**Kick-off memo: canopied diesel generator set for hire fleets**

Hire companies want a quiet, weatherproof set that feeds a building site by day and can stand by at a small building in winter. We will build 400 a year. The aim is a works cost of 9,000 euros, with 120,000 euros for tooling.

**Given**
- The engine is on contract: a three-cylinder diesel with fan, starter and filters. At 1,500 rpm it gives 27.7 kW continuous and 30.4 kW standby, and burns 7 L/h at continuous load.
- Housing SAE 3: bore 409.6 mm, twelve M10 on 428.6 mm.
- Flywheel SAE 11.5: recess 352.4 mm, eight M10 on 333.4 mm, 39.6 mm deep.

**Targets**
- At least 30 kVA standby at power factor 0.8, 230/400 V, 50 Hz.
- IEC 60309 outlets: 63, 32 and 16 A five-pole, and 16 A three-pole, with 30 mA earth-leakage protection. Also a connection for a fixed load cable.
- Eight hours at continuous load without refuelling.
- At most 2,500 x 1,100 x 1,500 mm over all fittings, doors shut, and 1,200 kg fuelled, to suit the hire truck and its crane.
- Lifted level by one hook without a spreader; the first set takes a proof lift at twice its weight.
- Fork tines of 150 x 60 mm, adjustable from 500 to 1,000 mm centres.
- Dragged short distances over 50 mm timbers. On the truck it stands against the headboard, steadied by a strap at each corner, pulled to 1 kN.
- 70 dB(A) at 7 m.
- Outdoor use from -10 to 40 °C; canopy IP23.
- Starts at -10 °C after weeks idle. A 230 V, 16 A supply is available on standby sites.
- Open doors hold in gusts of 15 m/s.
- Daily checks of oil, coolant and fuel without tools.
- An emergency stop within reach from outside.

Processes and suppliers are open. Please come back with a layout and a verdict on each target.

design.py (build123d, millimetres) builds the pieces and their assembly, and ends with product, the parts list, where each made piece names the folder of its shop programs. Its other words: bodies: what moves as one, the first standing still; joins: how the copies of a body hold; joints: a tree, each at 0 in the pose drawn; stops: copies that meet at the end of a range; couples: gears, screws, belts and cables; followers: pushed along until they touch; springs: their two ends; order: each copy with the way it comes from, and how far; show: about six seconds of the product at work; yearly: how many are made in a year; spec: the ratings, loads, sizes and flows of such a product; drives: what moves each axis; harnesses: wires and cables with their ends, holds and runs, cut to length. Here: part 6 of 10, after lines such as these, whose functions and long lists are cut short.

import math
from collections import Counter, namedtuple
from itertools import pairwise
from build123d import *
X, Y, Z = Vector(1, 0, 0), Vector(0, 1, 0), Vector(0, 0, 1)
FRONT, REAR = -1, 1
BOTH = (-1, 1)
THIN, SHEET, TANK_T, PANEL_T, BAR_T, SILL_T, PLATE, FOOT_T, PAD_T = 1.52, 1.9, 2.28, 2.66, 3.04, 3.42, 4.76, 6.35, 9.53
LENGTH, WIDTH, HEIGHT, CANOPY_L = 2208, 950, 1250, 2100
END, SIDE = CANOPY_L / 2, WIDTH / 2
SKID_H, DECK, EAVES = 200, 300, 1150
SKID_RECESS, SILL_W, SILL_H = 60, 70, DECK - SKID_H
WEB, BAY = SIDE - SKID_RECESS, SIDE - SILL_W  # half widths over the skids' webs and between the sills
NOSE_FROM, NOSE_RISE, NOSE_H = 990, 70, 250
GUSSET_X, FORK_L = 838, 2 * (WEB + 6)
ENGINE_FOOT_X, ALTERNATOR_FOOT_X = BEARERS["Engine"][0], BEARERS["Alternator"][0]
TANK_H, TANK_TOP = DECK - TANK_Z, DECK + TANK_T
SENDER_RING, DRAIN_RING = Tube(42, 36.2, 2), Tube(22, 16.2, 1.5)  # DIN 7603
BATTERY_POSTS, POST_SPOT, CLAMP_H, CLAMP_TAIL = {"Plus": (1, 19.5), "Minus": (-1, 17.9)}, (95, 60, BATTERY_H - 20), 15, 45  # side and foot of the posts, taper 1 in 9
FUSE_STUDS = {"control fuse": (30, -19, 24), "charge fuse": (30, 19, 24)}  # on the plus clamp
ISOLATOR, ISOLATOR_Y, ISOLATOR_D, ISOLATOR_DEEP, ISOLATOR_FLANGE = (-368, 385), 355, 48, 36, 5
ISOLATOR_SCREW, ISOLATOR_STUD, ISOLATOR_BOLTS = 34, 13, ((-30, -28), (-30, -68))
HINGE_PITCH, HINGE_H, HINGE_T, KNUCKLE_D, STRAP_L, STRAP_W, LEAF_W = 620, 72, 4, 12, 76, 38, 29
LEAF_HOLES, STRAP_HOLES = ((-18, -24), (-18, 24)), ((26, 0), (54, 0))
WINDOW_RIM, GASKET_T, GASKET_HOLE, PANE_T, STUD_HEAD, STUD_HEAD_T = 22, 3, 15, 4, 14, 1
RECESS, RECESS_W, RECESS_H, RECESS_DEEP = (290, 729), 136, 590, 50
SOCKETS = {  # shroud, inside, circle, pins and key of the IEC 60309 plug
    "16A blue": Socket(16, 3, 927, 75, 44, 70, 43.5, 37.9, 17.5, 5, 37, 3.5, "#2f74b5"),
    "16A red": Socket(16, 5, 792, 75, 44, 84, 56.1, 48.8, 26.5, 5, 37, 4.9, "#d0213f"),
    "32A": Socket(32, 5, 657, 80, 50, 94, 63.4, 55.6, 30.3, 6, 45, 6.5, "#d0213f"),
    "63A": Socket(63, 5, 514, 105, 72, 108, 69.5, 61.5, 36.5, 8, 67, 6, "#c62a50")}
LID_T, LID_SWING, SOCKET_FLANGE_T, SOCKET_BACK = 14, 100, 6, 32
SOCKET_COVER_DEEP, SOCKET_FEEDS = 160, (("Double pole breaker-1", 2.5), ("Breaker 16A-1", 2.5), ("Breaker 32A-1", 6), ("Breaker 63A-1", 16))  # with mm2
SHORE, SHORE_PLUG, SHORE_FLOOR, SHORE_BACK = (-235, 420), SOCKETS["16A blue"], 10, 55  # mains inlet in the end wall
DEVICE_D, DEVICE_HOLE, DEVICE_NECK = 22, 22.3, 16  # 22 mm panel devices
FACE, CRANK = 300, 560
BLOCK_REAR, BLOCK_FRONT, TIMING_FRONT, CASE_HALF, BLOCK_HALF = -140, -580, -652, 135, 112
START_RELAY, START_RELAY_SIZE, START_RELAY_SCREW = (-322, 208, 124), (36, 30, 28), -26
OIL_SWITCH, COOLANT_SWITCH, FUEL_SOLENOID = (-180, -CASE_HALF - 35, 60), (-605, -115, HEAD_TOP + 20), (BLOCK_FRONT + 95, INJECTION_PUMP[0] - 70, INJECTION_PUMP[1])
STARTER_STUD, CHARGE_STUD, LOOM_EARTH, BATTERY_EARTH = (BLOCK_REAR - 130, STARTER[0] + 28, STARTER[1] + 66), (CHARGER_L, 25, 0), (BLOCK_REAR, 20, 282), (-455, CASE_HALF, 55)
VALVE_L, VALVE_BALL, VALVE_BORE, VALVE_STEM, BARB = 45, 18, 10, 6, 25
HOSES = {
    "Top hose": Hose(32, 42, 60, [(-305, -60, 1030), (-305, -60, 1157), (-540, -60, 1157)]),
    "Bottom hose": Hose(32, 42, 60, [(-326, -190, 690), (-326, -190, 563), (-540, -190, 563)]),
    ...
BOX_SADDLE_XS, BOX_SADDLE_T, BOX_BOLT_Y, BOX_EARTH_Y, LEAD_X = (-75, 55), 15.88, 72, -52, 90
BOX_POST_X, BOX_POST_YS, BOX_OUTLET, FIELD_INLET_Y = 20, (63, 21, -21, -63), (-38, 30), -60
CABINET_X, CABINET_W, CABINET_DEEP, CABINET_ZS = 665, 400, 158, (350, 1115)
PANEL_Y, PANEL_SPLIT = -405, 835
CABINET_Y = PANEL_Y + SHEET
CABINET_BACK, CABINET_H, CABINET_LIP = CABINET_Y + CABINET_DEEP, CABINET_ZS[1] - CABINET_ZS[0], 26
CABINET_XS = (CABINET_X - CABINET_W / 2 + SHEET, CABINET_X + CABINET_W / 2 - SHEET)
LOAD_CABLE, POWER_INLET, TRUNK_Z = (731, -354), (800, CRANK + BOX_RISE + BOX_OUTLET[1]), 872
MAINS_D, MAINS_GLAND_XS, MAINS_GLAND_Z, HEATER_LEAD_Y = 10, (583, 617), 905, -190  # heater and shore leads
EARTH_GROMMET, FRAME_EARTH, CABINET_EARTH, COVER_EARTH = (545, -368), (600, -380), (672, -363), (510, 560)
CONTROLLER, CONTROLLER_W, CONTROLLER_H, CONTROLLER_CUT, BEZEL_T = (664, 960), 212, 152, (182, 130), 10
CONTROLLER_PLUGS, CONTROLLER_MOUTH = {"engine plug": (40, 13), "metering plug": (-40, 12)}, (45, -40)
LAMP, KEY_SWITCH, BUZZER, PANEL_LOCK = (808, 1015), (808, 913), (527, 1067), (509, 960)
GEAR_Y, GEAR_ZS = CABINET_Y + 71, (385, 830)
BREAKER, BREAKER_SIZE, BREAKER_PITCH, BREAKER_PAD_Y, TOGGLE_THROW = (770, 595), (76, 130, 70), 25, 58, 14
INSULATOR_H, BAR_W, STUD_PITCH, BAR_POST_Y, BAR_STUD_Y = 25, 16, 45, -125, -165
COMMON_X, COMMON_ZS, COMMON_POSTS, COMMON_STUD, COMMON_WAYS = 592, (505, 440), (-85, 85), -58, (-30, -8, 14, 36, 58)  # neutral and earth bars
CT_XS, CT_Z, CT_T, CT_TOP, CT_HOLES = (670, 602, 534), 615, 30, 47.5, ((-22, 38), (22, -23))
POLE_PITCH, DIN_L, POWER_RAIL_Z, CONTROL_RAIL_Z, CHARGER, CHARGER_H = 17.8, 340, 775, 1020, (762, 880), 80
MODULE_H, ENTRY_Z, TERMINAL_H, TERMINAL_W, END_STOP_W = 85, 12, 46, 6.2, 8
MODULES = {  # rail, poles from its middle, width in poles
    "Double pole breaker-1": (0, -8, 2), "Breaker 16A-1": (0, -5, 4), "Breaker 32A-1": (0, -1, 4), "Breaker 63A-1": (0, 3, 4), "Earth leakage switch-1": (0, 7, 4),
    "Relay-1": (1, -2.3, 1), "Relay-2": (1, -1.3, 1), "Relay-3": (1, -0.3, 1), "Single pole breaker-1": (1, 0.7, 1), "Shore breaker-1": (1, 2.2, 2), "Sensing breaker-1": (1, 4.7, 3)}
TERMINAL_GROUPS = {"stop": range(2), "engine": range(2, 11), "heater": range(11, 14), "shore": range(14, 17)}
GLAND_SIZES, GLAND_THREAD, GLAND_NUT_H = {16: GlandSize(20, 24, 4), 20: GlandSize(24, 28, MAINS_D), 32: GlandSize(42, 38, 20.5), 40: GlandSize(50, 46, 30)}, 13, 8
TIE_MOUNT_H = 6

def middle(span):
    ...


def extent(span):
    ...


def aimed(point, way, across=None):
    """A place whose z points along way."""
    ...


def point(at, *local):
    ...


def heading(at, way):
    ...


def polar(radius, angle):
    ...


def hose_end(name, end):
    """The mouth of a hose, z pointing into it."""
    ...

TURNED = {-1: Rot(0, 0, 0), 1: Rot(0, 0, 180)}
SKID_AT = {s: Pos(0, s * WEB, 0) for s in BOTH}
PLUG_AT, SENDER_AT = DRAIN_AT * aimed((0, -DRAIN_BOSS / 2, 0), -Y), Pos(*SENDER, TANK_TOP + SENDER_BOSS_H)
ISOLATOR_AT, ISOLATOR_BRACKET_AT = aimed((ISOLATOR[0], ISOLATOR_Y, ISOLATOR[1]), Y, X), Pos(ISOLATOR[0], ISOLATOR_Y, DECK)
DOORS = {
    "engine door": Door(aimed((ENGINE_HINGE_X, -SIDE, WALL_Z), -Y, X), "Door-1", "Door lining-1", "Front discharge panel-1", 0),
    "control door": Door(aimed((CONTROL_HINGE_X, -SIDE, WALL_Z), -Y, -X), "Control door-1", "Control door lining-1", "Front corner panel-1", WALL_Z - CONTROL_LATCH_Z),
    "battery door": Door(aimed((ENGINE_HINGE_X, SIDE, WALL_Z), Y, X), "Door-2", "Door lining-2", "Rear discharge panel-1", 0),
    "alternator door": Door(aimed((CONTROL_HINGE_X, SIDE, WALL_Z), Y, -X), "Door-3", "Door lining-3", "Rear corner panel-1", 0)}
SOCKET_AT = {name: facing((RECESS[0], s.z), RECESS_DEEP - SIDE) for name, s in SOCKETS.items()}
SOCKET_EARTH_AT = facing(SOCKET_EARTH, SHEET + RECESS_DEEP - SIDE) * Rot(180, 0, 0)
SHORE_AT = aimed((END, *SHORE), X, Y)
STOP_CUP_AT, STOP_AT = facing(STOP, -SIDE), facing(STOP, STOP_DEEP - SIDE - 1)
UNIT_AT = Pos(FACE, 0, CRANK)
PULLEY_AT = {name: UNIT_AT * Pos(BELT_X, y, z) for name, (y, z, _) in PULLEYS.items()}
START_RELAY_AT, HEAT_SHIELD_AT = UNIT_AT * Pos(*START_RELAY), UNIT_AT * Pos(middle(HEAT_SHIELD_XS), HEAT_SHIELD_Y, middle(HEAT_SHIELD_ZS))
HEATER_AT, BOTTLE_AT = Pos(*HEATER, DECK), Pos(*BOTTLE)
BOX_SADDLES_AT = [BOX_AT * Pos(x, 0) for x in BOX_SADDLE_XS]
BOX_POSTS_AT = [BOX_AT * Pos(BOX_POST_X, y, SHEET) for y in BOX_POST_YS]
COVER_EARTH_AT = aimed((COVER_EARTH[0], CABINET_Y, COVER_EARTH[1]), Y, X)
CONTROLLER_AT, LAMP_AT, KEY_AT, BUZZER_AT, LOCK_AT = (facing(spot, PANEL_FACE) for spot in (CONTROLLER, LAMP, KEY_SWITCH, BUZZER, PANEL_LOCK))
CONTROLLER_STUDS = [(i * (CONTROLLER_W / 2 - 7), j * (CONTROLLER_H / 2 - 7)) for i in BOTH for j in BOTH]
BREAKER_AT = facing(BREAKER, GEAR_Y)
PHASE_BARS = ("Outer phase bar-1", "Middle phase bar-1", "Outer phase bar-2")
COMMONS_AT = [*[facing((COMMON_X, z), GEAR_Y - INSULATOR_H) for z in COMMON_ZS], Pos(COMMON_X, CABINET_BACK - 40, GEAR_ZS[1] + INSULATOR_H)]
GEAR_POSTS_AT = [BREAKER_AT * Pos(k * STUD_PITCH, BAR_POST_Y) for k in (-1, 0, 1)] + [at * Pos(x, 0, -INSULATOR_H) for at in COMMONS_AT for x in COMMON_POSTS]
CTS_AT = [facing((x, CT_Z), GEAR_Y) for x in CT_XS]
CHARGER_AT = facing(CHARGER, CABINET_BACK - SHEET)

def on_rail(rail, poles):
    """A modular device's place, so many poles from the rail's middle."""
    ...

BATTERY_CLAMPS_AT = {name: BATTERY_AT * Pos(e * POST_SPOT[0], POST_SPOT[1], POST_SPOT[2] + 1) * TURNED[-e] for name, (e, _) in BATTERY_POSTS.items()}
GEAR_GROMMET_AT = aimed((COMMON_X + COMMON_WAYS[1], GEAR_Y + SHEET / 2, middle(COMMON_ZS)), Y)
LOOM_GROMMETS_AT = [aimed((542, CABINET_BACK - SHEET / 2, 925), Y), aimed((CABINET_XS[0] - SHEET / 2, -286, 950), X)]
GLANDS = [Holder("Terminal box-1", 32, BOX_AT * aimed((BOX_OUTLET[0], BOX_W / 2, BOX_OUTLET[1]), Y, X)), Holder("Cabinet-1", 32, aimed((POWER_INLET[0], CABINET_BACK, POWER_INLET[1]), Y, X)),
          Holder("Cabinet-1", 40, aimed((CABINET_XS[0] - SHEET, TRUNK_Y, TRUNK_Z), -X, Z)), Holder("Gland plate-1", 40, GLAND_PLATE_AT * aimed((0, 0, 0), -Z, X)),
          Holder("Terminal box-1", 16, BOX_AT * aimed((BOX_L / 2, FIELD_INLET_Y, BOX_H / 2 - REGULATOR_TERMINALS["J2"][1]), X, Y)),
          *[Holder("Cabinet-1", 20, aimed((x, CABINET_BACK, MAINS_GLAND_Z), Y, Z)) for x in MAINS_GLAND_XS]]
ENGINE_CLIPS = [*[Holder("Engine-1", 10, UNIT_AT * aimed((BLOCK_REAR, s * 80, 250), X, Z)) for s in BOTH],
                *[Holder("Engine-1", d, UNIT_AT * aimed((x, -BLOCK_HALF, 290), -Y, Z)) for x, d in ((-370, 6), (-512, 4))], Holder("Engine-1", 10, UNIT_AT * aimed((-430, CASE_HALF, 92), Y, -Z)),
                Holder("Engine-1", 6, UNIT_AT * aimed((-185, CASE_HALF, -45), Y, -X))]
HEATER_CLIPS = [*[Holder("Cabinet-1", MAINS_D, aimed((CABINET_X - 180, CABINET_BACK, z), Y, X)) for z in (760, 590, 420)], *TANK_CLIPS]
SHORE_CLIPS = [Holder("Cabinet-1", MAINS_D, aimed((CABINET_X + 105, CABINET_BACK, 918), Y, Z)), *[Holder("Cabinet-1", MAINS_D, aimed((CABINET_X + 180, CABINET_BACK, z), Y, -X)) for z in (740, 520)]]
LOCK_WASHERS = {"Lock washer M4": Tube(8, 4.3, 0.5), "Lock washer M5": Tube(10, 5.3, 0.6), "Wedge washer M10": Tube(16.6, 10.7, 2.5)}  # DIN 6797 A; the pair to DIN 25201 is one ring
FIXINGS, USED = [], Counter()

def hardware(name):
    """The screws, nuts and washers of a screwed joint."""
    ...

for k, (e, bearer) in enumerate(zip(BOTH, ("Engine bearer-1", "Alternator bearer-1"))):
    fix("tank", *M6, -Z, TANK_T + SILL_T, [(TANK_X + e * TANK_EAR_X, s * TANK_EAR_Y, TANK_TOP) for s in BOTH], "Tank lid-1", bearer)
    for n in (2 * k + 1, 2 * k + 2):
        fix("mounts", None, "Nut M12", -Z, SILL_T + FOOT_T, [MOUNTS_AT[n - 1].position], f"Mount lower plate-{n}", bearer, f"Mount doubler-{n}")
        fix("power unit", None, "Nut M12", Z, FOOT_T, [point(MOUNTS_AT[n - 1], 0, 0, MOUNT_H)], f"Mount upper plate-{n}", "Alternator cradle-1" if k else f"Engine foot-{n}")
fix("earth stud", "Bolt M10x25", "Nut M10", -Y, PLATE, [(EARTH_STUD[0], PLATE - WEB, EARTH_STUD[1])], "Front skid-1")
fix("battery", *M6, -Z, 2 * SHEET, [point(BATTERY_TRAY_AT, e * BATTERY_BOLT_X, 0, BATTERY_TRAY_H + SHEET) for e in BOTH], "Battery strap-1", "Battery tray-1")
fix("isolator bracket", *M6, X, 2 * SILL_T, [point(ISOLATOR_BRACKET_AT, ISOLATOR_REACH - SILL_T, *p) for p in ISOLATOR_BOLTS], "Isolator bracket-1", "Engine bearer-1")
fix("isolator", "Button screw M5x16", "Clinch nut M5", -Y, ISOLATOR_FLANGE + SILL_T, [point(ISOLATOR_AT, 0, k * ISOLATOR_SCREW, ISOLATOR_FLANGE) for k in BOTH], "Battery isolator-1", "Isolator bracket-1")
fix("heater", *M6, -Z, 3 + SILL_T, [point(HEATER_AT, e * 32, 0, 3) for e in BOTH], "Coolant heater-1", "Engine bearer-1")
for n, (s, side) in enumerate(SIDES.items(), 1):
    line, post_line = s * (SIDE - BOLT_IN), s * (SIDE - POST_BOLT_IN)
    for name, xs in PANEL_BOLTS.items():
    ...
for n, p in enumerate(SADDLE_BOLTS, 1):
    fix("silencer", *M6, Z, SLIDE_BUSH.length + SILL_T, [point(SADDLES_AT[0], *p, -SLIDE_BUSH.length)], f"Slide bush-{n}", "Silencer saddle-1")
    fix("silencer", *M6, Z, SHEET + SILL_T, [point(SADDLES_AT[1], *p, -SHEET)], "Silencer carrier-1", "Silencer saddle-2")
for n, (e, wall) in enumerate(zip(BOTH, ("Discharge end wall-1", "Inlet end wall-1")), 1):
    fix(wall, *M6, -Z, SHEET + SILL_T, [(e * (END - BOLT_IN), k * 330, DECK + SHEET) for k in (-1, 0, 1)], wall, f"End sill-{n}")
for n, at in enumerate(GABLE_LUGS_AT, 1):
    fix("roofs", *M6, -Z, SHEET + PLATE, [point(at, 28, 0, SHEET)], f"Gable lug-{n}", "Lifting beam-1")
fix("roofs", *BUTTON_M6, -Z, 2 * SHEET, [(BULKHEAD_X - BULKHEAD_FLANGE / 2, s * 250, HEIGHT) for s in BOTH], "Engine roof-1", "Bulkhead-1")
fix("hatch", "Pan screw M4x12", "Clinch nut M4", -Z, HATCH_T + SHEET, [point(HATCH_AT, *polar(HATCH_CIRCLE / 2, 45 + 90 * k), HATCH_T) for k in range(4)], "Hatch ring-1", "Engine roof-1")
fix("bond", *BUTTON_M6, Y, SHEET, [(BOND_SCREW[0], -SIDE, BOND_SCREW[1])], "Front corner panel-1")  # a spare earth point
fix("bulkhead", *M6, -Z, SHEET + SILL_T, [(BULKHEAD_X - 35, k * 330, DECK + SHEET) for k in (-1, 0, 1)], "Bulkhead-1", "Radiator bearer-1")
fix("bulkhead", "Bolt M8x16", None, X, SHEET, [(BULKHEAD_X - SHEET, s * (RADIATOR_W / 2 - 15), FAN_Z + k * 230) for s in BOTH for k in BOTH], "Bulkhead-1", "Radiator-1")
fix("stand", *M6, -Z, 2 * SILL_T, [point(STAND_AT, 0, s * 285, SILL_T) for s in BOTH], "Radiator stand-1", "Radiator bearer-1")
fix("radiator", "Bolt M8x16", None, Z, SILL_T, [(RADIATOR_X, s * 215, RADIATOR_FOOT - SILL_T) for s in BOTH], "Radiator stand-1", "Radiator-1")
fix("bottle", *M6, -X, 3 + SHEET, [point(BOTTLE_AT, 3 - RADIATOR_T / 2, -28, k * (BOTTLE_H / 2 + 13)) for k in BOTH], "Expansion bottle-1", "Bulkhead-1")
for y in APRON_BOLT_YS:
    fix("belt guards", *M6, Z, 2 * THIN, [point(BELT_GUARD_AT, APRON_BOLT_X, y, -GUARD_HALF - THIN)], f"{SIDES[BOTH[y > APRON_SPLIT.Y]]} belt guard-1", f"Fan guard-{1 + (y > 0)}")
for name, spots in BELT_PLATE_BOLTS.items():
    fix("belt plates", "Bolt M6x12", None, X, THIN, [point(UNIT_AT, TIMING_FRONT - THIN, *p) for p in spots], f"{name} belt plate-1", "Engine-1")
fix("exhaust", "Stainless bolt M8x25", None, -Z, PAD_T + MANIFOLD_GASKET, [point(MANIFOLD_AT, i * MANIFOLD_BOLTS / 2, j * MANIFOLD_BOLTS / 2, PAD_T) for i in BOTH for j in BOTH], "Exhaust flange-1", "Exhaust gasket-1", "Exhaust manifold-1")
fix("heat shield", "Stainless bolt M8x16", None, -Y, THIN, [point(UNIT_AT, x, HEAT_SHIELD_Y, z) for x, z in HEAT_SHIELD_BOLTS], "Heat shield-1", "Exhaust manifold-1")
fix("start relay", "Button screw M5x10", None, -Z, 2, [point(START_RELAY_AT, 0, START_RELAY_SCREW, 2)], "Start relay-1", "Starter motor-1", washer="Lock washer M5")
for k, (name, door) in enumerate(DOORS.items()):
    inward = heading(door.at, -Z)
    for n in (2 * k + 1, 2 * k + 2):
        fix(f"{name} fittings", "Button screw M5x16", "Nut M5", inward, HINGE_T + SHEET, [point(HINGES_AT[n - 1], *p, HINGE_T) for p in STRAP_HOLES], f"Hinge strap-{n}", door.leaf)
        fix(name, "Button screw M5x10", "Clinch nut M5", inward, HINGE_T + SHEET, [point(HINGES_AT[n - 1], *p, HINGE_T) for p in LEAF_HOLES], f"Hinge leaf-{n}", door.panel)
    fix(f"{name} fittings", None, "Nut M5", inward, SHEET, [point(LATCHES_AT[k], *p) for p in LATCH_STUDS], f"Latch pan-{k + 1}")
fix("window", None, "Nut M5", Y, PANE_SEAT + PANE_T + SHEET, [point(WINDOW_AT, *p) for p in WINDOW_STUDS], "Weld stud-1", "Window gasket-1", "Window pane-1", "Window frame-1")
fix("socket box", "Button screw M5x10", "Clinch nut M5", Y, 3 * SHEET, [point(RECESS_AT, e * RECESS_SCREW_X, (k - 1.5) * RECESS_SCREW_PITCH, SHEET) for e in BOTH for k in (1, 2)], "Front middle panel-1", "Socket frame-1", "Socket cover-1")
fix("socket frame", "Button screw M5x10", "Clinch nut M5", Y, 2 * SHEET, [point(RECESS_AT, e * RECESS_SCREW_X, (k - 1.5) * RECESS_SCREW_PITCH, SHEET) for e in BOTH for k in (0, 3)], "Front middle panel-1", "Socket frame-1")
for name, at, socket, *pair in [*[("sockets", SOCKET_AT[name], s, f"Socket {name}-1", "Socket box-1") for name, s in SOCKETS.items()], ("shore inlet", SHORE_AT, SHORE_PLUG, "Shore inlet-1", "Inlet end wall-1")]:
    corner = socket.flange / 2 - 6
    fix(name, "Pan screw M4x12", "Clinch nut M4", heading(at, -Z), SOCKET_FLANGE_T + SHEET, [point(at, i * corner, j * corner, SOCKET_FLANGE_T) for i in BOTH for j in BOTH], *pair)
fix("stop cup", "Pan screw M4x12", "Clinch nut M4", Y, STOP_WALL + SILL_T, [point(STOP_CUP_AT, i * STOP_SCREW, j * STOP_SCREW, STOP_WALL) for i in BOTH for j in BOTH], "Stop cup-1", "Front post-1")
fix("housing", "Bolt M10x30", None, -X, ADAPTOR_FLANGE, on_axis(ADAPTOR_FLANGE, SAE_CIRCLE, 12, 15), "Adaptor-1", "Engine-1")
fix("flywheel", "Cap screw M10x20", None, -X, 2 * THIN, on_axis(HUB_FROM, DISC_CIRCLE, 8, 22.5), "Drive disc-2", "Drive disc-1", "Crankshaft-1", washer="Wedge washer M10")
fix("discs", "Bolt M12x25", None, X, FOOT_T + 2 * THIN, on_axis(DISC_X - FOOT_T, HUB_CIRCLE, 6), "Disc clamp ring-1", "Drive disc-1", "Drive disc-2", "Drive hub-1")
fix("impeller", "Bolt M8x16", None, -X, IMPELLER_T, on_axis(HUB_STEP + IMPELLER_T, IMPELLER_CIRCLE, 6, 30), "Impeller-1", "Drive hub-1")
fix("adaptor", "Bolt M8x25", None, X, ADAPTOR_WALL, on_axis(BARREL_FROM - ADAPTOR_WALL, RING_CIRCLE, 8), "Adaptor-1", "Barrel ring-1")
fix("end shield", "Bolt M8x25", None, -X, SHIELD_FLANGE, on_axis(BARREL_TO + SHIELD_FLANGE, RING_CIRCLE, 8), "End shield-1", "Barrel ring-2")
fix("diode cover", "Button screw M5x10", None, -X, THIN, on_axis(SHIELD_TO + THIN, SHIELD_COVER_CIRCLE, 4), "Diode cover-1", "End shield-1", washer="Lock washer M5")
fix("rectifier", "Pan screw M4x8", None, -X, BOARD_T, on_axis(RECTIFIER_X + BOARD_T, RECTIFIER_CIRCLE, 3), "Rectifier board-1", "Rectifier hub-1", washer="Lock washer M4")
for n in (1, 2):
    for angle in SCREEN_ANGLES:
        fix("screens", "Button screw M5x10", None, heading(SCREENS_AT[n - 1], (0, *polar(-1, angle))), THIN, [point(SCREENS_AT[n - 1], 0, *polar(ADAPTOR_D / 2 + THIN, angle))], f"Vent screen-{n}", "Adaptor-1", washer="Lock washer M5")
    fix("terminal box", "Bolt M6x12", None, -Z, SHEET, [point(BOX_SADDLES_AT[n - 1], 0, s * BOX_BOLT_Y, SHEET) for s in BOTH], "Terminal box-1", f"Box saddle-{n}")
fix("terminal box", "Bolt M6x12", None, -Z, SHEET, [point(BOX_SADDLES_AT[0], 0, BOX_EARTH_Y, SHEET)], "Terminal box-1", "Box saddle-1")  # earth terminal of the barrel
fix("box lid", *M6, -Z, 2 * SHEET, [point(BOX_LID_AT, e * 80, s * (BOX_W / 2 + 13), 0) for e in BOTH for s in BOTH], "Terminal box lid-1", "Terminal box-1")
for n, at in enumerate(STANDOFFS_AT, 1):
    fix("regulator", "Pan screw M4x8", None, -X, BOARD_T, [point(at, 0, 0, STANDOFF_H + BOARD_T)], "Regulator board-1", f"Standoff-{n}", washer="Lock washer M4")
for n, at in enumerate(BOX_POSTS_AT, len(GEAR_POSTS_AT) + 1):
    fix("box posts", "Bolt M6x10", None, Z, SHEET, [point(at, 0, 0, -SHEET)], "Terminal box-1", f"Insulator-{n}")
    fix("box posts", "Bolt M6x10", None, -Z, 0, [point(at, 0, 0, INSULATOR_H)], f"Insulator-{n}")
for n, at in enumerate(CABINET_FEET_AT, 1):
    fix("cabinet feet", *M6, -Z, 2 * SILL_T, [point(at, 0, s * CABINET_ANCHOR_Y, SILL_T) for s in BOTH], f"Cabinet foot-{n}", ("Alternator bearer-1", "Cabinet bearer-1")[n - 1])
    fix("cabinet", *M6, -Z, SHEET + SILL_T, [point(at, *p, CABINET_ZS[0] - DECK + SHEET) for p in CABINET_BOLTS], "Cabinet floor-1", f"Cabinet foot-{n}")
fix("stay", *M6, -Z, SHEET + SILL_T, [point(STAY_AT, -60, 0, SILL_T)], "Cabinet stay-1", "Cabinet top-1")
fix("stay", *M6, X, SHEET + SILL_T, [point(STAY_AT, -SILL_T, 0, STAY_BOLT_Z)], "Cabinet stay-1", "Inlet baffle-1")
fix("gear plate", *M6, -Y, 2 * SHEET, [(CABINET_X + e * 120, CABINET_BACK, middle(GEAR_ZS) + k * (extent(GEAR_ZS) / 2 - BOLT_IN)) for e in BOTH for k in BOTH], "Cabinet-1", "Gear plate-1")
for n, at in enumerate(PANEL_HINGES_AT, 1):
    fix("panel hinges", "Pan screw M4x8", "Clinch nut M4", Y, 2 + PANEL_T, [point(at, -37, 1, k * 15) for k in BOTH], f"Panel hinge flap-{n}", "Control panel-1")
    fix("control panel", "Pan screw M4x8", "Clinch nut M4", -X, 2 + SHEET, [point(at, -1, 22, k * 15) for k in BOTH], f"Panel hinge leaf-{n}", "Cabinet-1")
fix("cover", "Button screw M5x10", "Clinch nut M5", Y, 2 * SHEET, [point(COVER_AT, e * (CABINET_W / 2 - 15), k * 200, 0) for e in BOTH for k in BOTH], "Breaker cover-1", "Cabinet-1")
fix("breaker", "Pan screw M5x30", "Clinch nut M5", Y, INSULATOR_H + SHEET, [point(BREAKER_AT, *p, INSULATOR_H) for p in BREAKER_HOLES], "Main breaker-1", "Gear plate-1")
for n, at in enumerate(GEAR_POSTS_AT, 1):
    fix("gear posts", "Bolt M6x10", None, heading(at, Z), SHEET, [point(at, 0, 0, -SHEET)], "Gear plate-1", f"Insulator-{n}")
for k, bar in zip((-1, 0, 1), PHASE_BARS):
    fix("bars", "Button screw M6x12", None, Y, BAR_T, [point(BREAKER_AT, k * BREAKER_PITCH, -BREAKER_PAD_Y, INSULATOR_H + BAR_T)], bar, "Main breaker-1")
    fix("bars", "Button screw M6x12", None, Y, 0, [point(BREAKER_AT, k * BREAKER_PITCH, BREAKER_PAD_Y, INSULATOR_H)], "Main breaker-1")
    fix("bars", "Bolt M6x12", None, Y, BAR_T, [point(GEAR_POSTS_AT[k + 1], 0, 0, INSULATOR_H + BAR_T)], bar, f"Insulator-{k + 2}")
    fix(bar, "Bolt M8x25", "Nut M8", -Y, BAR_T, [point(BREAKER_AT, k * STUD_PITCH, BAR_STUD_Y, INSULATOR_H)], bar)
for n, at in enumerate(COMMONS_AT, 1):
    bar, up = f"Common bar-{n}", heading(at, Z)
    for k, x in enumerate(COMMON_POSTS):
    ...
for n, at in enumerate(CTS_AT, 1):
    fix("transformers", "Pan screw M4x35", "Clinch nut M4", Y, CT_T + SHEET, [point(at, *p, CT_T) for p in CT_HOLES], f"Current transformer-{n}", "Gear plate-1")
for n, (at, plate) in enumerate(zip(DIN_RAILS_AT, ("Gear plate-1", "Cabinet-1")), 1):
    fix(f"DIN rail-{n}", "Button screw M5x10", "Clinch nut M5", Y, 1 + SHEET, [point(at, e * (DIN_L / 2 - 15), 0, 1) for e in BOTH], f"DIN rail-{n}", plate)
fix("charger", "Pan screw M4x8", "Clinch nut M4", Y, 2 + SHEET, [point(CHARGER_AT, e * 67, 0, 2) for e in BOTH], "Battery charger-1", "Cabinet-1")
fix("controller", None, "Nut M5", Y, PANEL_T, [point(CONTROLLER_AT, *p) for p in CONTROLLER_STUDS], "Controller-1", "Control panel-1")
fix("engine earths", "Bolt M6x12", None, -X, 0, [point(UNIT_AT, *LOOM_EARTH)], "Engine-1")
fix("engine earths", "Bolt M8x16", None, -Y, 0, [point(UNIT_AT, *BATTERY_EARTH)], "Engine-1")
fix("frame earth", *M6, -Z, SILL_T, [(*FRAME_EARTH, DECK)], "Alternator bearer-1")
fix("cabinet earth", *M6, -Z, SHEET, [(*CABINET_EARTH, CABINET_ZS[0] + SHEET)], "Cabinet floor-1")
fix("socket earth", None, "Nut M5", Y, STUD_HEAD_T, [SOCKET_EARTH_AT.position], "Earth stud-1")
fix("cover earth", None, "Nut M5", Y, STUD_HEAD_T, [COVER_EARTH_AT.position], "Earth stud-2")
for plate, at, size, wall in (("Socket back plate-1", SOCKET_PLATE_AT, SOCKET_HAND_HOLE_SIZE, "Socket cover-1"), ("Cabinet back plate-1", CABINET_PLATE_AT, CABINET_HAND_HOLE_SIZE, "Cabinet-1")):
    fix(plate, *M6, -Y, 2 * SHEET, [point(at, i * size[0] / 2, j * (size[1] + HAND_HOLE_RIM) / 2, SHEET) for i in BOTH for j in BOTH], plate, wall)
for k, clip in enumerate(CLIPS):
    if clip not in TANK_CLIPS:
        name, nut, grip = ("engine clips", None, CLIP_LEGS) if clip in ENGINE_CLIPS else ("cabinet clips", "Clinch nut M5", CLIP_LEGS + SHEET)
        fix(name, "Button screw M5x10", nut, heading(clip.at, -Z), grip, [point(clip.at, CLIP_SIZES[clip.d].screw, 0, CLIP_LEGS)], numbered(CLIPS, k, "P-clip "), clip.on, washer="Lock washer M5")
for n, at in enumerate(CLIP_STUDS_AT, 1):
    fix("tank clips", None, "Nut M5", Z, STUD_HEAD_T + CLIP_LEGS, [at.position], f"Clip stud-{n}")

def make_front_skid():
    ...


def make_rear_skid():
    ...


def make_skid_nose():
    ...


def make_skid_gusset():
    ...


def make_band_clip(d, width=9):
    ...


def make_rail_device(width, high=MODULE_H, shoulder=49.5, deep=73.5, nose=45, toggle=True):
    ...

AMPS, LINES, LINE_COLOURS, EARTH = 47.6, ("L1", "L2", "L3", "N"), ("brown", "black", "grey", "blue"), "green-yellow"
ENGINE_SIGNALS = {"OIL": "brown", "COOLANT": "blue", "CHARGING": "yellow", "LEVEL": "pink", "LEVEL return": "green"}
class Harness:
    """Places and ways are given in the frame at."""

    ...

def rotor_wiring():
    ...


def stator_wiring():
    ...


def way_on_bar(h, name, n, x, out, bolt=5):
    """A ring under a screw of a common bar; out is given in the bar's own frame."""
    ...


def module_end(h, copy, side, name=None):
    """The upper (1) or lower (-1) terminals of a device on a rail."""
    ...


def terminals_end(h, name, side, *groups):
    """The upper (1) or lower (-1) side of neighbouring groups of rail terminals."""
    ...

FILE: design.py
def power_wiring():
    # Its cores are laid in the cabinet on the bench, through the hand hole, and in the terminal box once the cabinet stands
    h, size, behind, later = Harness("Alternator cable", "@gear plate"), "16 mm2 flex", middle((GEAR_Y, CABINET_BACK)), {"after": "@cabinet"}
    outlet, inlet, hole = (at.position for at in (GLANDS[0].at, GLANDS[1].at, GEAR_GROMMET_AT))
    lugs = [h.end(f"post {net}", f"Insulator-{n}", "ring M6", point(at, 0, 0, INSULATOR_H), -X, row=Z, **later) for n, (net, at) in enumerate(zip(LINES, BOX_POSTS_AT), len(GEAR_POSTS_AT) + 1)]
    corners = [Vector(outlet.X, y, outlet.Z) for y in BOX_POST_YS]
    bolt = point(BOX_SADDLES_AT[0], 0, BOX_EARTH_Y, SHEET)
    h.end("frame", "Terminal box-1", "ring M6", bolt, Y, row=Z, **later)
    h.dress(lugs[0], corners[0], h.gland(0, **later))
    h.dress(lugs[3], corners[3], h.tap(-Y, corners[2], lugs[2]), h.tap(-Y, corners[1], lugs[1]), "gland 0")
    h.dress("frame", bolt + Vector(0, 42, 3), corners[1] - Y * 5, f"to {lugs[1]}")
    radius = (inlet.X - outlet.X) / 2  # the slack loop that lets the alternator shake
    loop = [h.place("gland 0") + Vector(radius, 25, 0) + Vector(polar(radius, angle)) for angle in (135, 90, 45, 0)]
    h.run("gland 0", *loop, h.gland(1), length=760, cover="sleeve")
    ways, front = [], GEAR_Y - CT_T - 20
    for k, (net, x) in enumerate(zip(LINES, CT_XS)):
        pad = point(BREAKER_AT, (k - 1) * BREAKER_PITCH, BREAKER_PAD_Y, INSULATOR_H)
        over = pad.Z + 31 + 9 * k
        ways.append([(x, behind, CT_Z), (x, front, CT_Z), (x, front, over), (pad.X, pad.Y - 3, over), h.end(net, "Main breaker-1", "ring M6", pad, Z, row=-Y)])
    ties = [h.tie("Gear plate-1", (along, GEAR_Y, over + 4), -Y, X, 7.3) for along in (CT_XS[1] + 10, CT_XS[0] + 35)]
    ways[2][2:4] = [(x, front, over + 4), h.place(ties[0]) - X * 35, *ties, h.place(ties[1]) + X * 30, (pad.X, pad.Y - 3, over + 4)]  # the longest lead is tied to the plate
    fork = h.hold("fork", hole, Y)
    for n, (net, e) in enumerate((("N", -1), ("PE", 1)), 1):
        h.dress(fork, hole - Y * (INSULATOR_H + 7), way_on_bar(h, net, n, COMMON_WAYS[4], Vector(COMMON_WAYS[1] - COMMON_WAYS[4], -e * extent(COMMON_ZS) / 2)))
    commons = h.tap(-Z, (inlet.X, behind, CT_Z), (inlet.X, behind, CT_Z - 40), (hole.X, behind, hole.Z), fork)
    h.dress("gland 1", (inlet.X, behind, inlet.Z), commons, (inlet.X, behind, CT_Z), h.tap(-X, *ways[0]), h.tap(-X, *ways[1]), *ways[2])
    for net, colour in zip(LINES, LINE_COLOURS):
        h.wire(net, f"post {net}", net, f"{size} {colour}", AMPS * (net != "N"))
    h.wire("PE", "frame", "PE", f"{size} {EARTH}")

    h = Harness("Socket feed", "@gear plate")
    posts = [*[point(at, 0, 0, INSULATOR_H + BAR_T) for at in GEAR_POSTS_AT[:3]], point(COMMONS_AT[0], COMMON_POSTS[1], 0, 2 * BAR_T)]
    switch, ties = module_end(h, "Earth leakage switch-1", 1, "switch"), [h.tie("Cabinet-1", (CABINET_XS[1], GEAR_Y - 45, z), -X, Z, 17.5) for z in (570, 760)]
    corner = h.over(ties[0], COMMON_ZS[0] + 8)
    for k, (net, bar, post) in enumerate(zip(LINES, (*PHASE_BARS, "Neutral link-1"), posts)):
        out = X if net == "N" else (X + Z).normalized()
        knee = post + out * 40 - Y * 4
        clear_of_bars = [(knee.X + 28, corner.Y - 6 - 2 * k, corner.Z)] * (knee.X < BREAKER[0])
        h.dress(h.end(net, bar, "ring M6", post, out, row=-Y), knee, *clear_of_bars, corner, ties[0])
    h.dress(*ties, h.over(ties[1], TRUNK_Z), h.over(switch, TRUNK_Z), switch)
    for pin, (net, colour) in enumerate(zip(LINES, LINE_COLOURS), 1):
        h.wire("N" if net == "N" else f"{net} out", net, f"switch.{pin}", f"{size} {colour}", AMPS * (net != "N"))

    h, channel = Harness("Earth link", "@gear plate"), CABINET_XS[0] + 9
    low, high = way_on_bar(h, "bar 2", 2, COMMON_WAYS[0], -Y), way_on_bar(h, "bar 3", 3, COMMON_POSTS[0], -X, 6)
    (x, front, bottom), (_, back, top) = h.place(low) - Vector(0, 3, 35), h.place(high)
    h.single("PE", f"{size} {EARTH}", 0, low, (x, front, bottom), (channel, front, bottom), (channel, back, bottom + 100), h.tie("Cabinet-1", (CABINET_XS[0], back, 700), X, Z, 7.3), (channel, back, top + 3), high)

    h = Harness("Frame earth", "@cabinet")
    bar, frame = way_on_bar(h, "bar", 2, COMMON_WAYS[1], -Y), h.end("frame", hardware("frame earth")[0], "ring M6", (*FRAME_EARTH, DECK), -X, row=Z)
    h.single("PE", f"{size} {EARTH}", 0, bar, h.place(bar) + Vector(0, -3, -45), (*EARTH_GROMMET, CABINET_ZS[0] + 20), (*EARTH_GROMMET, CABINET_ZS[0] - 12), (EARTH_GROMMET[0], FRAME_EARTH[1], TANK_TOP + 4), frame)

    h, floor = Harness("Cabinet earth", "@gear plate"), CABINET_ZS[0] + SHEET
    bar, bolt = way_on_bar(h, "bar", 2, COMMON_WAYS[3], -Y), h.end("floor", hardware("cabinet earth")[0], "ring M6", (*CABINET_EARTH, floor), -X, row=Z)
    h.single("PE", f"6 mm2 flex {EARTH}", 0, bar, (h.place(bar).X, CABINET_EARTH[1], floor + 3), bolt)

    h, stud = Harness("Cover earth", "@gear plate"), point(COVER_EARTH_AT, 0, 0, STUD_HEAD_T)
    bar, cover = way_on_bar(h, "bar", 2, COMMON_WAYS[2], -Y), h.end("cover", "Earth stud-2", "ring M5", stud, -Z, row=Y)
    h.run(bar, h.place(bar) + Vector(-10, -15, -50), (stud.X + 25, stud.Y + 10, floor + 35), stud + Vector(0, 6, -110), cover, length=290)  # long enough to lift the cover off
    h.wire("PE", bar, cover, f"6 mm2 flex {EARTH}")


def socket_wiring():
    h, x, lane = Harness("Socket loom", "@Front middle panel"), RECESS[0], GLANDS[2].at.position.Y
    joins, drops = [], {}
    for (name, socket), way, (breaker, mm2) in zip(SOCKETS.items(), COMMON_WAYS, SOCKET_FEEDS):
        module_end(h, breaker, 1, f"breaker {name}")
        way_on_bar(h, f"earth {name}", 3, way, Z * 0.2 - Y)
        joins += [(h.place(end).X, end) for end in (f"breaker {name}", f"earth {name}")]
        # IEC 60309: seen from the front, earth lies at the bottom, and L1, L2, L3 (or L) and N follow clockwise
        pins = {str(k + 1): list(point(SOCKET_AT[name], *polar(socket.circle / 2, -90 - k * 360 / socket.poles), -SOCKET_BACK)) for k in range(socket.poles)}
        drops[name] = [(x, lane, socket.z), h.end(name, f"Socket {name}-1", "screw", point(SOCKET_AT[name], 0, 0, -SOCKET_BACK), Y, pins=pins)]
        h.wire("PE", f"earth {name}", f"{name}.1", f"{mm2} mm2 silicone {EARTH}")
        for pin, (net, colour) in enumerate(list(zip(LINES, LINE_COLOURS))[1 - socket.poles:], 1):
            h.wire(f"{net} {name}", f"breaker {name}.{pin}", f"{name}.{pin + 1}", f"{mm2} mm2 silicone {colour}", min(socket.amps, AMPS) * (net != "N"))
    bar, stud = way_on_bar(h, "earth box", 3, COMMON_WAYS[4], Z * 0.2 - Y), point(SOCKET_EARTH_AT, 0, 0, STUD_HEAD_T)
    joins.append((h.place(bar).X, bar))
    drops["box"] = [(x, lane, stud.Z), (x, stud.Y + 3, stud.Z), h.end("box", "Earth stud-1", "ring M5", stud, X, row=Y)]
    h.wire("PE", bar, "box", f"6 mm2 silicone {EARTH}")
    (far, last), *others = sorted(joins, reverse=True)
    top, *between, bottom = sorted(drops.values(), key=lambda drop: -drop[0][2])
    h.dress(last, (far, lane, TRUNK_Z), *[h.tap(X, (at, lane, TRUNK_Z), end) for at, end in others], h.gland(2))
    inside = h.tap(-X, (x, lane, TRUNK_Z), *top, lead=45)
    h.dress("gland 2", inside, cover="braid")
    h.dress(inside, (x, lane, TRUNK_Z), *[h.tap(-Z, *drop) for drop in between], *bottom)


def control_wiring():
    h, back, side, inside = Harness("Control loom", "@gear plate"), CABINET_BACK - SHEET, CABINET_XS[1], CABINET_Y
    ceiling = CABINET_ZS[1] - SHEET
    lane, riser, upper, lower = back - 2 - ENTRY_Z, side - 12, ceiling - TIE_MOUNT_H - 8, CONTROL_RAIL_Z - 72
    start, fuel, heat, direct, shore, sense = devices = [copy for copy, (rail, *_) in MODULES.items() if rail]
    tops, bottoms = ({copy: module_end(h, copy, e) for copy in devices} for e in (1, -1))
    low, mains = terminals_end(h, "low", 1, "stop", "engine"), terminals_end(h, "mains", 1, "heater", "shore")

    plate, level = GEAR_Y - 11, CT_Z + 75
    for n, at in enumerate(CTS_AT, 1):
        h.end(f"CT{n}", f"Current transformer-{n}", "ferrule", point(at, 0, CT_TOP, 11), Z, row=X, pitch=14)
    rings = [h.end(f"volts {k + 2}", "Main breaker-1", "ring M6", point(BREAKER_AT, k * BREAKER_PITCH, BREAKER_PAD_Y, INSULATOR_H), Z - Y, row=-Y) for k in (1, 0, -1)]  # on top of the line lugs
    knees = [h.place(ring) + (Z - Y) * 30 for ring in rings]
    clear = knees[0] + X * 32
    volts = h.tap(-X, (clear.X, plate, level), clear, h.tap(-X, knees[0], rings[0], lead=12), h.tap(-X, knees[1], rings[1], lead=12), knees[2], rings[2], lead=12)
    neutral = h.place(way_on_bar(h, "neutral", 1, COMMON_WAYS[3], Y))
    alley = middle((CT_XS[0] + 30, BREAKER[0] - BREAKER_SIZE[0] / 2))
    metering = [*[h.tap(-X, h.over(end, level), end) for end in ("CT2", "CT1")], volts]
    metering.insert(2, h.tap(-X, (alley, plate, level), (alley, plate, neutral.Z + 55), neutral + Vector(0, -1, 35), "neutral"))
    metering.insert(1, h.tie("Gear plate-1", (middle(CT_XS) + 10, GEAR_Y, level), -Y, X, 9))
    h.end("charger", "Battery charger-1", "ferrule", point(CHARGER_AT, 35, CHARGER_H / 2, 2 + ENTRY_Z), Z, row=X, pitch=7.5)
    under = [h.tap(-X, h.over(end, lower) + Y * 2, end) for end in ("charger", *list(bottoms.values())[:0:-1])]
    under.insert(1, h.tie("Cabinet-1", (h.place("charger").X - 8, back, lower), -Y, X, 14.5))
    under = h.tap(Z, (riser, lane, lower), *under, h.over(bottoms[start], lower), bottoms[start])
    earth = h.place(way_on_bar(h, "earth", 3, COMMON_POSTS[1], -Y, 6))
    earth = h.tap(Z, (riser, lane, earth.Z + 2), (riser - 15, GEAR_Y + 14, earth.Z + 2), (earth.X, GEAR_Y + 14, earth.Z + 2), "earth")
    above = [h.tap(-X, h.over(end, upper), end) for end in (*list(tops.values())[::-1], mains)]
    right, left = (h.tie("Cabinet top-1", (x, lane - 2, ceiling), -Z, X, 16) for x in (riser - 50, h.place(low).X + 36))
    above = h.tap(Z, (riser, lane, upper), right, *above, left, h.over(low, upper), low)
    fixed = h.tie("Cabinet-1", (side, lane - 48, upper - 35), -X, Z, 18)
    h.dress("CT3", h.over("CT3", level), *metering, (riser, plate, level), (riser, lane, level), h.tie("Cabinet-1", (side, lane, 770), -X, Z, 12), earth, under, above, (riser, lane, upper), h.over(fixed, upper), fixed)

    carried, crest = h.tie("Control panel-1", (LAMP[0] - 27, inside, LAMP[1] + 30), Y, Z, 18), CABINET_ZS[1] - 32
    h.run(fixed, h.over(fixed, 950), h.over(carried, 950), carried, length=340, cover="spiral")  # hangs in a loop across the hinge
    x, y, _ = h.place(carried)
    for name, (offset, pins) in CONTROLLER_PLUGS.items():
        h.end(name, "Controller-1", f"pluggable 5.08 {pins}", point(CONTROLLER_AT, offset, *CONTROLLER_MOUTH), Z, row=X)
    h.end("lamp", "Alarm lamp-1", "ferrule", point(LAMP_AT, DEVICE_D / 2, 0, -36), X, row=Z, pitch=7)
    h.end("key", "Key switch contacts-1", "ferrule", point(KEY_AT, 15, 0, -36), X, row=Z, pitch=14)
    h.end("buzzer", "Buzzer-1", "ferrule", point(BUZZER_AT, DEVICE_D / 2, 0, -36), X, row=Z, pitch=7)
    h.end("panel", "Control panel-1", "ring M5", point(CONTROLLER_AT, *CONTROLLER_STUDS[1], -PANEL_T), Z, row=Y)
    edge = [Vector(LAMP[0] + 38, PANEL_Y + 36, z) for z in (crest, LAMP[1], KEY_SWITCH[1])]
    switches = h.tap(Z, (x, y, crest), edge[0], h.tap(-Z, edge[1], "lamp"), edge[2], "key")
    plugs = [h.tap(-X, (h.place(name).X, y, crest), h.over(name, crest - 26) + Y * 2.5 * (name == "panel"), name) for name in (*CONTROLLER_PLUGS, "panel")]
    plugs.insert(1, h.tie("Control panel-1", (CONTROLLER[0] + 8, inside, crest), Y, X, 18))
    h.dress(carried, switches, (x, y, crest), *plugs, h.place("buzzer") + X * 22, "buzzer")

    thin, thick = "1 mm2 flex", "2.5 mm2 flex"
    stop_feed, stopped, battery, ground, cranks, fuels, *signals = (f"low.{k + 1}" for k in range(TERMINAL_GROUPS["engine"].stop))
    h.wire("B+", battery, tops[direct], f"{thick} red", 8)
    h.chain("+12V", f"{thick} red", 5, "charger.3", bottoms[direct], stop_feed, "key.1")
    h.wire("ON", "key.2", "engine plug.2", f"{thick} red", 1)
    h.chain("RUN", f"{thick} orange", 2, stopped, tops[start], tops[fuel], "engine plug.3")
    h.wire("START", f"{tops[start]}.2", cranks, f"{thick} violet", 0.15)
    h.wire("FUEL", f"{tops[fuel]}.2", fuels, f"{thick} white", 2)
    h.chain("0V", f"{thick} black", 5, "charger.4", ground, "engine plug.1")
    h.chain("0V", f"{thin} black", 0.5, "charger.4", *[f"{bottoms[relay]}.2" for relay in (heat, fuel, start)])
    h.chain("0V", f"{thin} black", 0.1, "engine plug.1", "lamp.2", "buzzer.2")
    outputs = {"FUEL coil": bottoms[fuel], "START coil": bottoms[start], "HEAT coil": bottoms[heat], "LAMP": "lamp", "BUZZER": "buzzer", **dict(zip(ENGINE_SIGNALS, signals))}
    for pin, (net, end) in enumerate(outputs.items(), 4):
        h.wire(net, f"engine plug.{pin}", end, f"{thin} {ENGINE_SIGNALS.get(net, 'grey')}", 0.15)
    for n, (net, colour) in enumerate(zip(LINES[:3], LINE_COLOURS), 1):
        h.wire(net, f"volts {n}", f"{bottoms[sense]}.{n}", f"{thick} {colour}")
        h.wire(f"{net} sensed", f"{tops[sense]}.{n}", f"metering plug.{2 * n - 1}", f"{thin} {colour}")  # every second way stays empty, for 400 V
        h.wire(f"CT{n}", f"CT{n}", f"metering plug.{8 + n}", "1.5 mm2 flex white", 4)
    h.wire("N", "neutral", "metering plug.7", f"{thin} blue")
    h.chain("CT common", "1.5 mm2 flex white", 4, "CT3.2", "CT2.2", "CT1.2", "metering plug.12")
    h.wire("CT common>PE", "metering plug.12", "panel", f"1.5 mm2 flex {EARTH}")
    h.wire("SHORE L", "mains.4", tops[shore], f"{thick} brown", 3)
    h.chain("SHORE on", f"{thick} brown", 3, "charger.1", bottoms[shore], tops[heat])
    h.wire("HEATER", f"{tops[heat]}.2", "mains.1", f"{thick} brown", 2.2)
    h.wire("SHORE N", "mains.5", f"{tops[shore]}.2", f"{thick} blue", 3)
    h.chain("SHORE return", f"{thick} blue", 3, "charger.2", f"{bottoms[shore]}.2", "mains.2")
    for end in ("mains.3", "mains.6", "panel"):
        h.wire("PE", "earth", end, f"{thick} {EARTH}")

def engine_wiring():
    h, (x, _, z) = Harness("Engine loom", "@cabinet"), LOOM_GROMMETS_AT[0].position
    front, rear, pump, head, crankcase, skirt = (h.clip(clip) for clip in ENGINE_CLIPS)
    terminals = terminals_end(h, "terminals", -1, "engine")
    solenoid, charger = point(UNIT_AT, *STARTER_STUD), PULLEY_AT["charger"]
    h.end("stud", "Starter motor-1", "ring M8", solenoid, Y, row=-X)
    h.end("solenoid", "Starter motor-1", "spade 6.3", solenoid + Vector(30, 18, 0), Y)
    h.end("relay", "Start relay-1", "spade 6.3", (START_RELAY_AT.position.X, START_RELAY[1] + START_RELAY_SIZE[1] / 2, solenoid.Z), Y, row=X, pitch=9)
    h.end("block", "Engine-1", "ring M6", point(UNIT_AT, *LOOM_EARTH), X * 0.2 - Z, row=X)
    h.end("pump", "Injection pump-1", "spade 6.3", point(UNIT_AT, *FUEL_SOLENOID), -Y)
    h.end("OIL", "Engine-1", "spade 6.3", point(UNIT_AT, *OIL_SWITCH), -Y)
    h.end("COOLANT", "Engine-1", "spade 6.3", point(UNIT_AT, *COOLANT_SWITCH), -Y)
    h.end("output", "Charge alternator-1", "ring M6", point(charger, *CHARGE_STUD), Y, row=X)
    h.end("CHARGING", "Charge alternator-1", "spade 6.3", point(charger, *CHARGE_STUD) - Z * 28, X)
    h.end("sender", "Level sender-1", "Deutsch 2", point(SENDER_AT, -40, 0, SENDER_RING.length + 8), -X, row=Y)
    lane, _, level = h.place(front)
    wall, oil, coolant = h.place(pump).Y, h.place("OIL") - Y * 32, h.place("COOLANT") - Y * 30
    fuel = h.tap(-X, h.place(pump) - X * 32, h.place(pump) + Vector(-32, -160, -15), h.place("pump") - Y * 32, "pump")
    h.dress(h.hold("fork", (lane, wall - 8, level), Y), (lane, wall - 24, level), (lane - 15, oil.Y, oil.Z + 70), oil, "OIL", cover="braid")
    h.dress("fork", (lane, wall + 6, level), (lane, wall, h.place(pump).Z), pump, fuel, head, (coolant.X + 30, wall, h.place(head).Z), (coolant.X + 30, coolant.Y, coolant.Z - 60), coolant, "COOLANT", cover="braid")
    outside = h.tie("Cabinet-1", (x - 50, CABINET_BACK, z), Y, X, 12)
    flank, sender = solenoid.Y + 58, h.place("sender")
    tank = [h.tie("Tank lid-1", (along, sender.Y, TANK_TOP), Z, X, 6) for along in (solenoid.X + 190, sender.X - 150)]
    low = h.place(skirt)
    level_branch = h.tap(-X, (low.X, flank, solenoid.Z), (low.X, flank, low.Z + 75), low + Z * 35, skirt, low - Z * 40, (low.X, flank, TANK_TOP + 60), h.place(tank[0]) - X * 45, *tank,
                         h.place(tank[1]) + X * 40, sender - X * 60, "sender", cover="braid")
    fuses = point(BATTERY_CLAMPS_AT["Plus"], -20, 0, 90)
    supply = h.tap(-X, (fuses.X, flank, solenoid.Z), fuses + Z * 50, h.hold("fuses", fuses, Z), cover="braid")
    for name, stud in FUSE_STUDS.items():
        ring = h.end(name, "Plus clamp-1", "ring M5", point(BATTERY_CLAMPS_AT["Plus"], *stud), -X, row=Z)
        h.dress("fuses", fuses - Z * 18, (fuses.X, h.place(ring).Y, h.place(ring).Z + 3), ring)
    split = h.hold("split", h.place("CHARGING") + Vector(30, 15, -55), Z)
    h.dress(split, h.place("CHARGING") + X * 30, "CHARGING")
    h.dress(split, h.place(split) + Z * 20, h.place("output") + Vector(3, 30, 0), "output")
    h.dress(terminals, h.over(terminals, z), (x, h.place(outside).Y, z), outside)
    h.dress(outside, h.place(outside) - X * 50, (FACE + 20, -215, level - 30), (lane, wall - 70, level), "fork", front, h.tap(Y, (lane, h.place("block").Y, level), "block"), rear, (lane, BLOCK_HALF + 40, level), (lane, flank, solenoid.Z), level_branch,
            *[h.tap(-X, (h.place(end).X, flank, solenoid.Z), end, lead=22) for end in ("solenoid", "stud", "relay")], supply,
            (h.place(crankcase).X + 35, flank, solenoid.Z), h.place(crankcase) + X * 35, crankcase, h.place(crankcase) - X * 40, h.place(split) - Z * 25, split, cover="braid")
    wires = [("B+", "control fuse", "4 mm2 red", 8), ("0V", "block", "4 mm2 black", 8), ("START", "relay.3", "1.5 mm2 violet", 0.15), ("FUEL", "pump", "1.5 mm2 white", 2)]
    wires += [(net, {"LEVEL": "sender.1", "LEVEL return": "sender.2"}.get(net, net), f"1 mm2 {colour}", 0.15) for net, colour in ENGINE_SIGNALS.items()]
    for pin, (net, end, size, amps) in enumerate(wires, 1):
        h.wire(net, f"terminals.{pin}", end, size, amps)
    h.wire("B+", "output", "charge fuse", "10 mm2 flex red", 25)
    h.wire("0V", "relay.4", "block", "1.5 mm2 black", 0.15)
    h.wire("B+", "stud", "relay.1", "4 mm2 red", 12)  # the solenoid holds on 12 A, and pulls in on 45 A
    h.wire("SOLENOID", "relay.2", "solenoid", "4 mm2 violet", 12)

    h = Harness("Battery cables", "Minus clamp-1")
    plus, minus = (h.place(h.end(name, f"{name} clamp-1", "screw", point(at, CLAMP_TAIL, 0, CLAMP_H / 2), heading(at, X))) for name, at in BATTERY_CLAMPS_AT.items())
    bolt = point(UNIT_AT, *BATTERY_EARTH)
    h.single("B+", "35 mm2 flex red", 25, "Plus", plus + X * 32, plus + Vector(32, -10, 90), solenoid + Vector(-3, 72, -66), h.end("starter", "Starter motor-1", "ring M8", solenoid, Vector(0, 72, -66), row=-X))
    far, near = (h.place(h.end(name, "Battery isolator-1", "ring M10", point(ISOLATOR_AT, e * ISOLATOR_STUD, 0, -ISOLATOR_DEEP) + Z * 4, Z, row=-Y)) - Y * 6 for name, e in (("isolator in", -1), ("isolator out", 1)))
    h.single("B-", "35 mm2 flex black", 25, "Minus", (far.X + 25, minus.Y, minus.Z), (far.X, far.Y, minus.Z), "isolator in")
    inboard = [(ENGINE_FOOT_X - 70, y, bolt.Z - 70) for y in (far.Y - 30, 205)]  # clear of the battery's way out
    h.single("0V", "35 mm2 flex black", 25, "isolator out", near + Z * 75, *inboard, (bolt.X, 205, bolt.Z - 85), bolt + Vector(0, 6, -65), h.end("block", "Engine-1", "ring M8", bolt - Z * 4, -Z, row=Y))  # a lug with a long palm

    h, (_, y, z) = Harness("Stop lead", "@Front middle panel"), LOOM_GROMMETS_AT[1].position
    terminals, contacts = terminals_end(h, "terminals", -1, "stop"), point(STOP_AT, 10, 0, -45)
    h.end("button", "Emergency stop contacts-1", "ferrule", contacts, Y, row=Z, pitch=30)
    cover = h.tie("Socket cover-1", (RECESS[0], 2 * SHEET + SOCKET_COVER_DEEP - SIDE, z), Y, X, 7)
    h.dress(terminals, h.over(terminals, z), (CABINET_XS[0] + 18, y, z), (CABINET_XS[0] - 25, y, z), h.place(cover) + X * 90, cover, h.place(cover) - X * 110, contacts + Y * 55, "button", cover="sleeve")
    for pin, (net, colour) in enumerate((("+12V", "red"), ("RUN", "orange")), 1):
        h.wire(net, f"terminals.{pin}", f"button.{pin}", f"2.5 mm2 {colour}", 2)


def mains_lead(name, group, k, nets, amps):
    """A sheathed cable from a group of rail terminals through gland k to the end named like the group."""
    h, mouth, colours = Harness(name, "@cabinet"), GLANDS[k].at.position, ("brown", "blue", EARTH)
    terminals, sheath = terminals_end(h, "terminals", -1, group), mouth - Y * (GLAND_THREAD + 6)
    h.ends["sheath"] = h.placed(sheath, {"by": "strip", "along": Y})
    h.dress(terminals, h.place(terminals) - Z * 30, sheath + Vector(0, -25, 35), sheath - Y * 25, "sheath")
    h.straight("sheath", h.gland(k))
    h.cables.append({"kind": "3x2.5 PUR cable H07BQ-F", "d": MAINS_D, "from": "sheath", "to": group, "cores": []})
    for pin, (net, colour) in enumerate(zip((*nets, "PE"), colours), 1):
        h.wire(net, f"terminals.{pin}", f"sheath.{pin}", f"2.5 mm2 flex {colour}", amps * (net != "PE"))
        h.cables[0]["cores"].append([net, str(pin), str(pin), colour, amps * (net != "PE")])
    return h, mouth


def mains_wiring():
    h, mouth = mains_lead("Heater lead", "heater", 5, ("HEATER", "SHORE return"), 2.2)
    clips, cap = [h.clip(clip) for clip in HEATER_CLIPS], point(HEATER_AT, 0, 42, 29)
    top, _, foot, floor, _, last = (h.place(clip) for clip in clips)
    h.run("gland 5", mouth + Vector(-20, 55, -30), top + Z * 45, clips[0], length=230)
    h.straight(*clips[:3])
    h.run(clips[2], (foot.X - 30, foot.Y + 10, floor.Z + 25), clips[3], length=238)
    h.straight(*clips[3:])
    h.run(clips[-1], (cap.X + 35, last.Y - 35, cap.Z), h.end("heater", "Coolant heater-1", "lead", cap, Y, row=X), length=220)

    h, mouth = mains_lead("Shore lead", "shore", 6, ("SHORE L", "SHORE N"), 3)
    (across, *down), back = [h.clip(clip) for clip in SHORE_CLIPS], point(SHORE_AT, 0, 0, -SHORE_BACK)
    h.run("gland 6", mouth + Vector(45, 60, 0), across, length=200)
    h.run(across, h.over(down[0], h.place(across).Z) - Vector(25, 0, 30), down[0], length=215)
    h.straight(*down)
    h.run(down[-1], h.over(down[-1], SHORE[1]) + X * 25, h.end("shore", "Shore inlet-1", "screw", back, -X, row=Z, pitch=4), length=230)


def door_wiring():
    """A bonding lead from the lower hinge strap's outer screw to the nearest foot bolt of the panel that carries the door."""
    for (name, door), length in zip(DOORS.items(), 2 * (270, 255)):
        h, down = Harness(f"{name.capitalize()} bond", f"@{name}", door.at), Y * -heading(door.at, Y).Z
        nut = down * HINGE_PITCH / 2 + Vector(*STRAP_HOLES[1], -SHEET)
        bolt = max((point(door.at.inverse(), *p) for f in FIXINGS if f.joint == door.panel for p in f.points), key=lambda p: p.X)
        h.end("door", door.leaf, "ring M5", nut, down * 0.85 - Z, row=-Z)
        h.end("wall", door.panel, "ring M6", bolt, -Z, row=-down)
        h.run("door", nut + down * 45 - Z * 60, nut + down * 70 - X * 45 - Z * 105, bolt - down * 18 + X * 12 - Z * 55, "wall", length=length, cover="clear sleeve")
        h.wire("PE", "door", "wall", f"4 mm2 flex {EARTH}")


for wiring in (rotor_wiring, stator_wiring, power_wiring, socket_wiring, control_wiring, engine_wiring, mains_wiring, door_wiring):
    wiring()


# ---- Places of the small repeated parts
CLAMPS = {outside: [(name, end) for name, h in HOSES.items() if h.outside == outside for end in (0, 1)] for outside in (42, 24, 14)}
LINING_Y, LINING_Z = SIDE - SHEET, HEIGHT - SHEET


def screws(piece, shape):
    return [aimed(p, -f.way) * shape for f in FIXINGS if f.screw == piece for p in f.points]


def nuts(piece, shape):
    return [aimed(p + f.way * f.grip, f.way) * shape for f in FIXINGS if f.nut == piece for p in f.points]


def washers(piece, make):
    size = LOCK_WASHERS[piece]
    return each([aimed(p + f.way * size.length, -f.way) for f in FIXINGS if f.washer == piece for p in f.points], make(*size))


def each(places, shape, shift=Pos()):
    return [at * shift * shape for at in places]


def sized(holders, d):
    return [holder.at for holder in holders if holder.d == d]


def modules(piece, *form):
    spots = [spot for copy, spot in MODULES.items() if copy.rpartition("-")[0] == piece]
    return each([on_rail(rail, place) for rail, place, _ in spots], make_rail_device(spots[0][2] * POLE_PITCH - 0.1, *form))


def hose_clamps(outside):
    return each([hose_end(*end) for end in CLAMPS[outside]], make_band_clip(outside), Pos(0, 0, BARB / 2))


if __name__ == "__main__":
    assembly = Compound(children=[
        SKID_AT[FRONT] * make_front_skid(),  # Front skid-1
        SKID_AT[REAR] * make_rear_skid(),  # Rear skid-1
        *each([Pos(e * NOSE_FROM, s * (SIDE - SILL_W / 2)) * TURNED[-e] for s in BOTH for e in BOTH], make_skid_nose()),  # Skid nose
        *each([Pos(e * GUSSET_X, s * WEB) * TURNED[-s] for s in BOTH for e in BOTH], make_skid_gusset()),  # Skid gusset
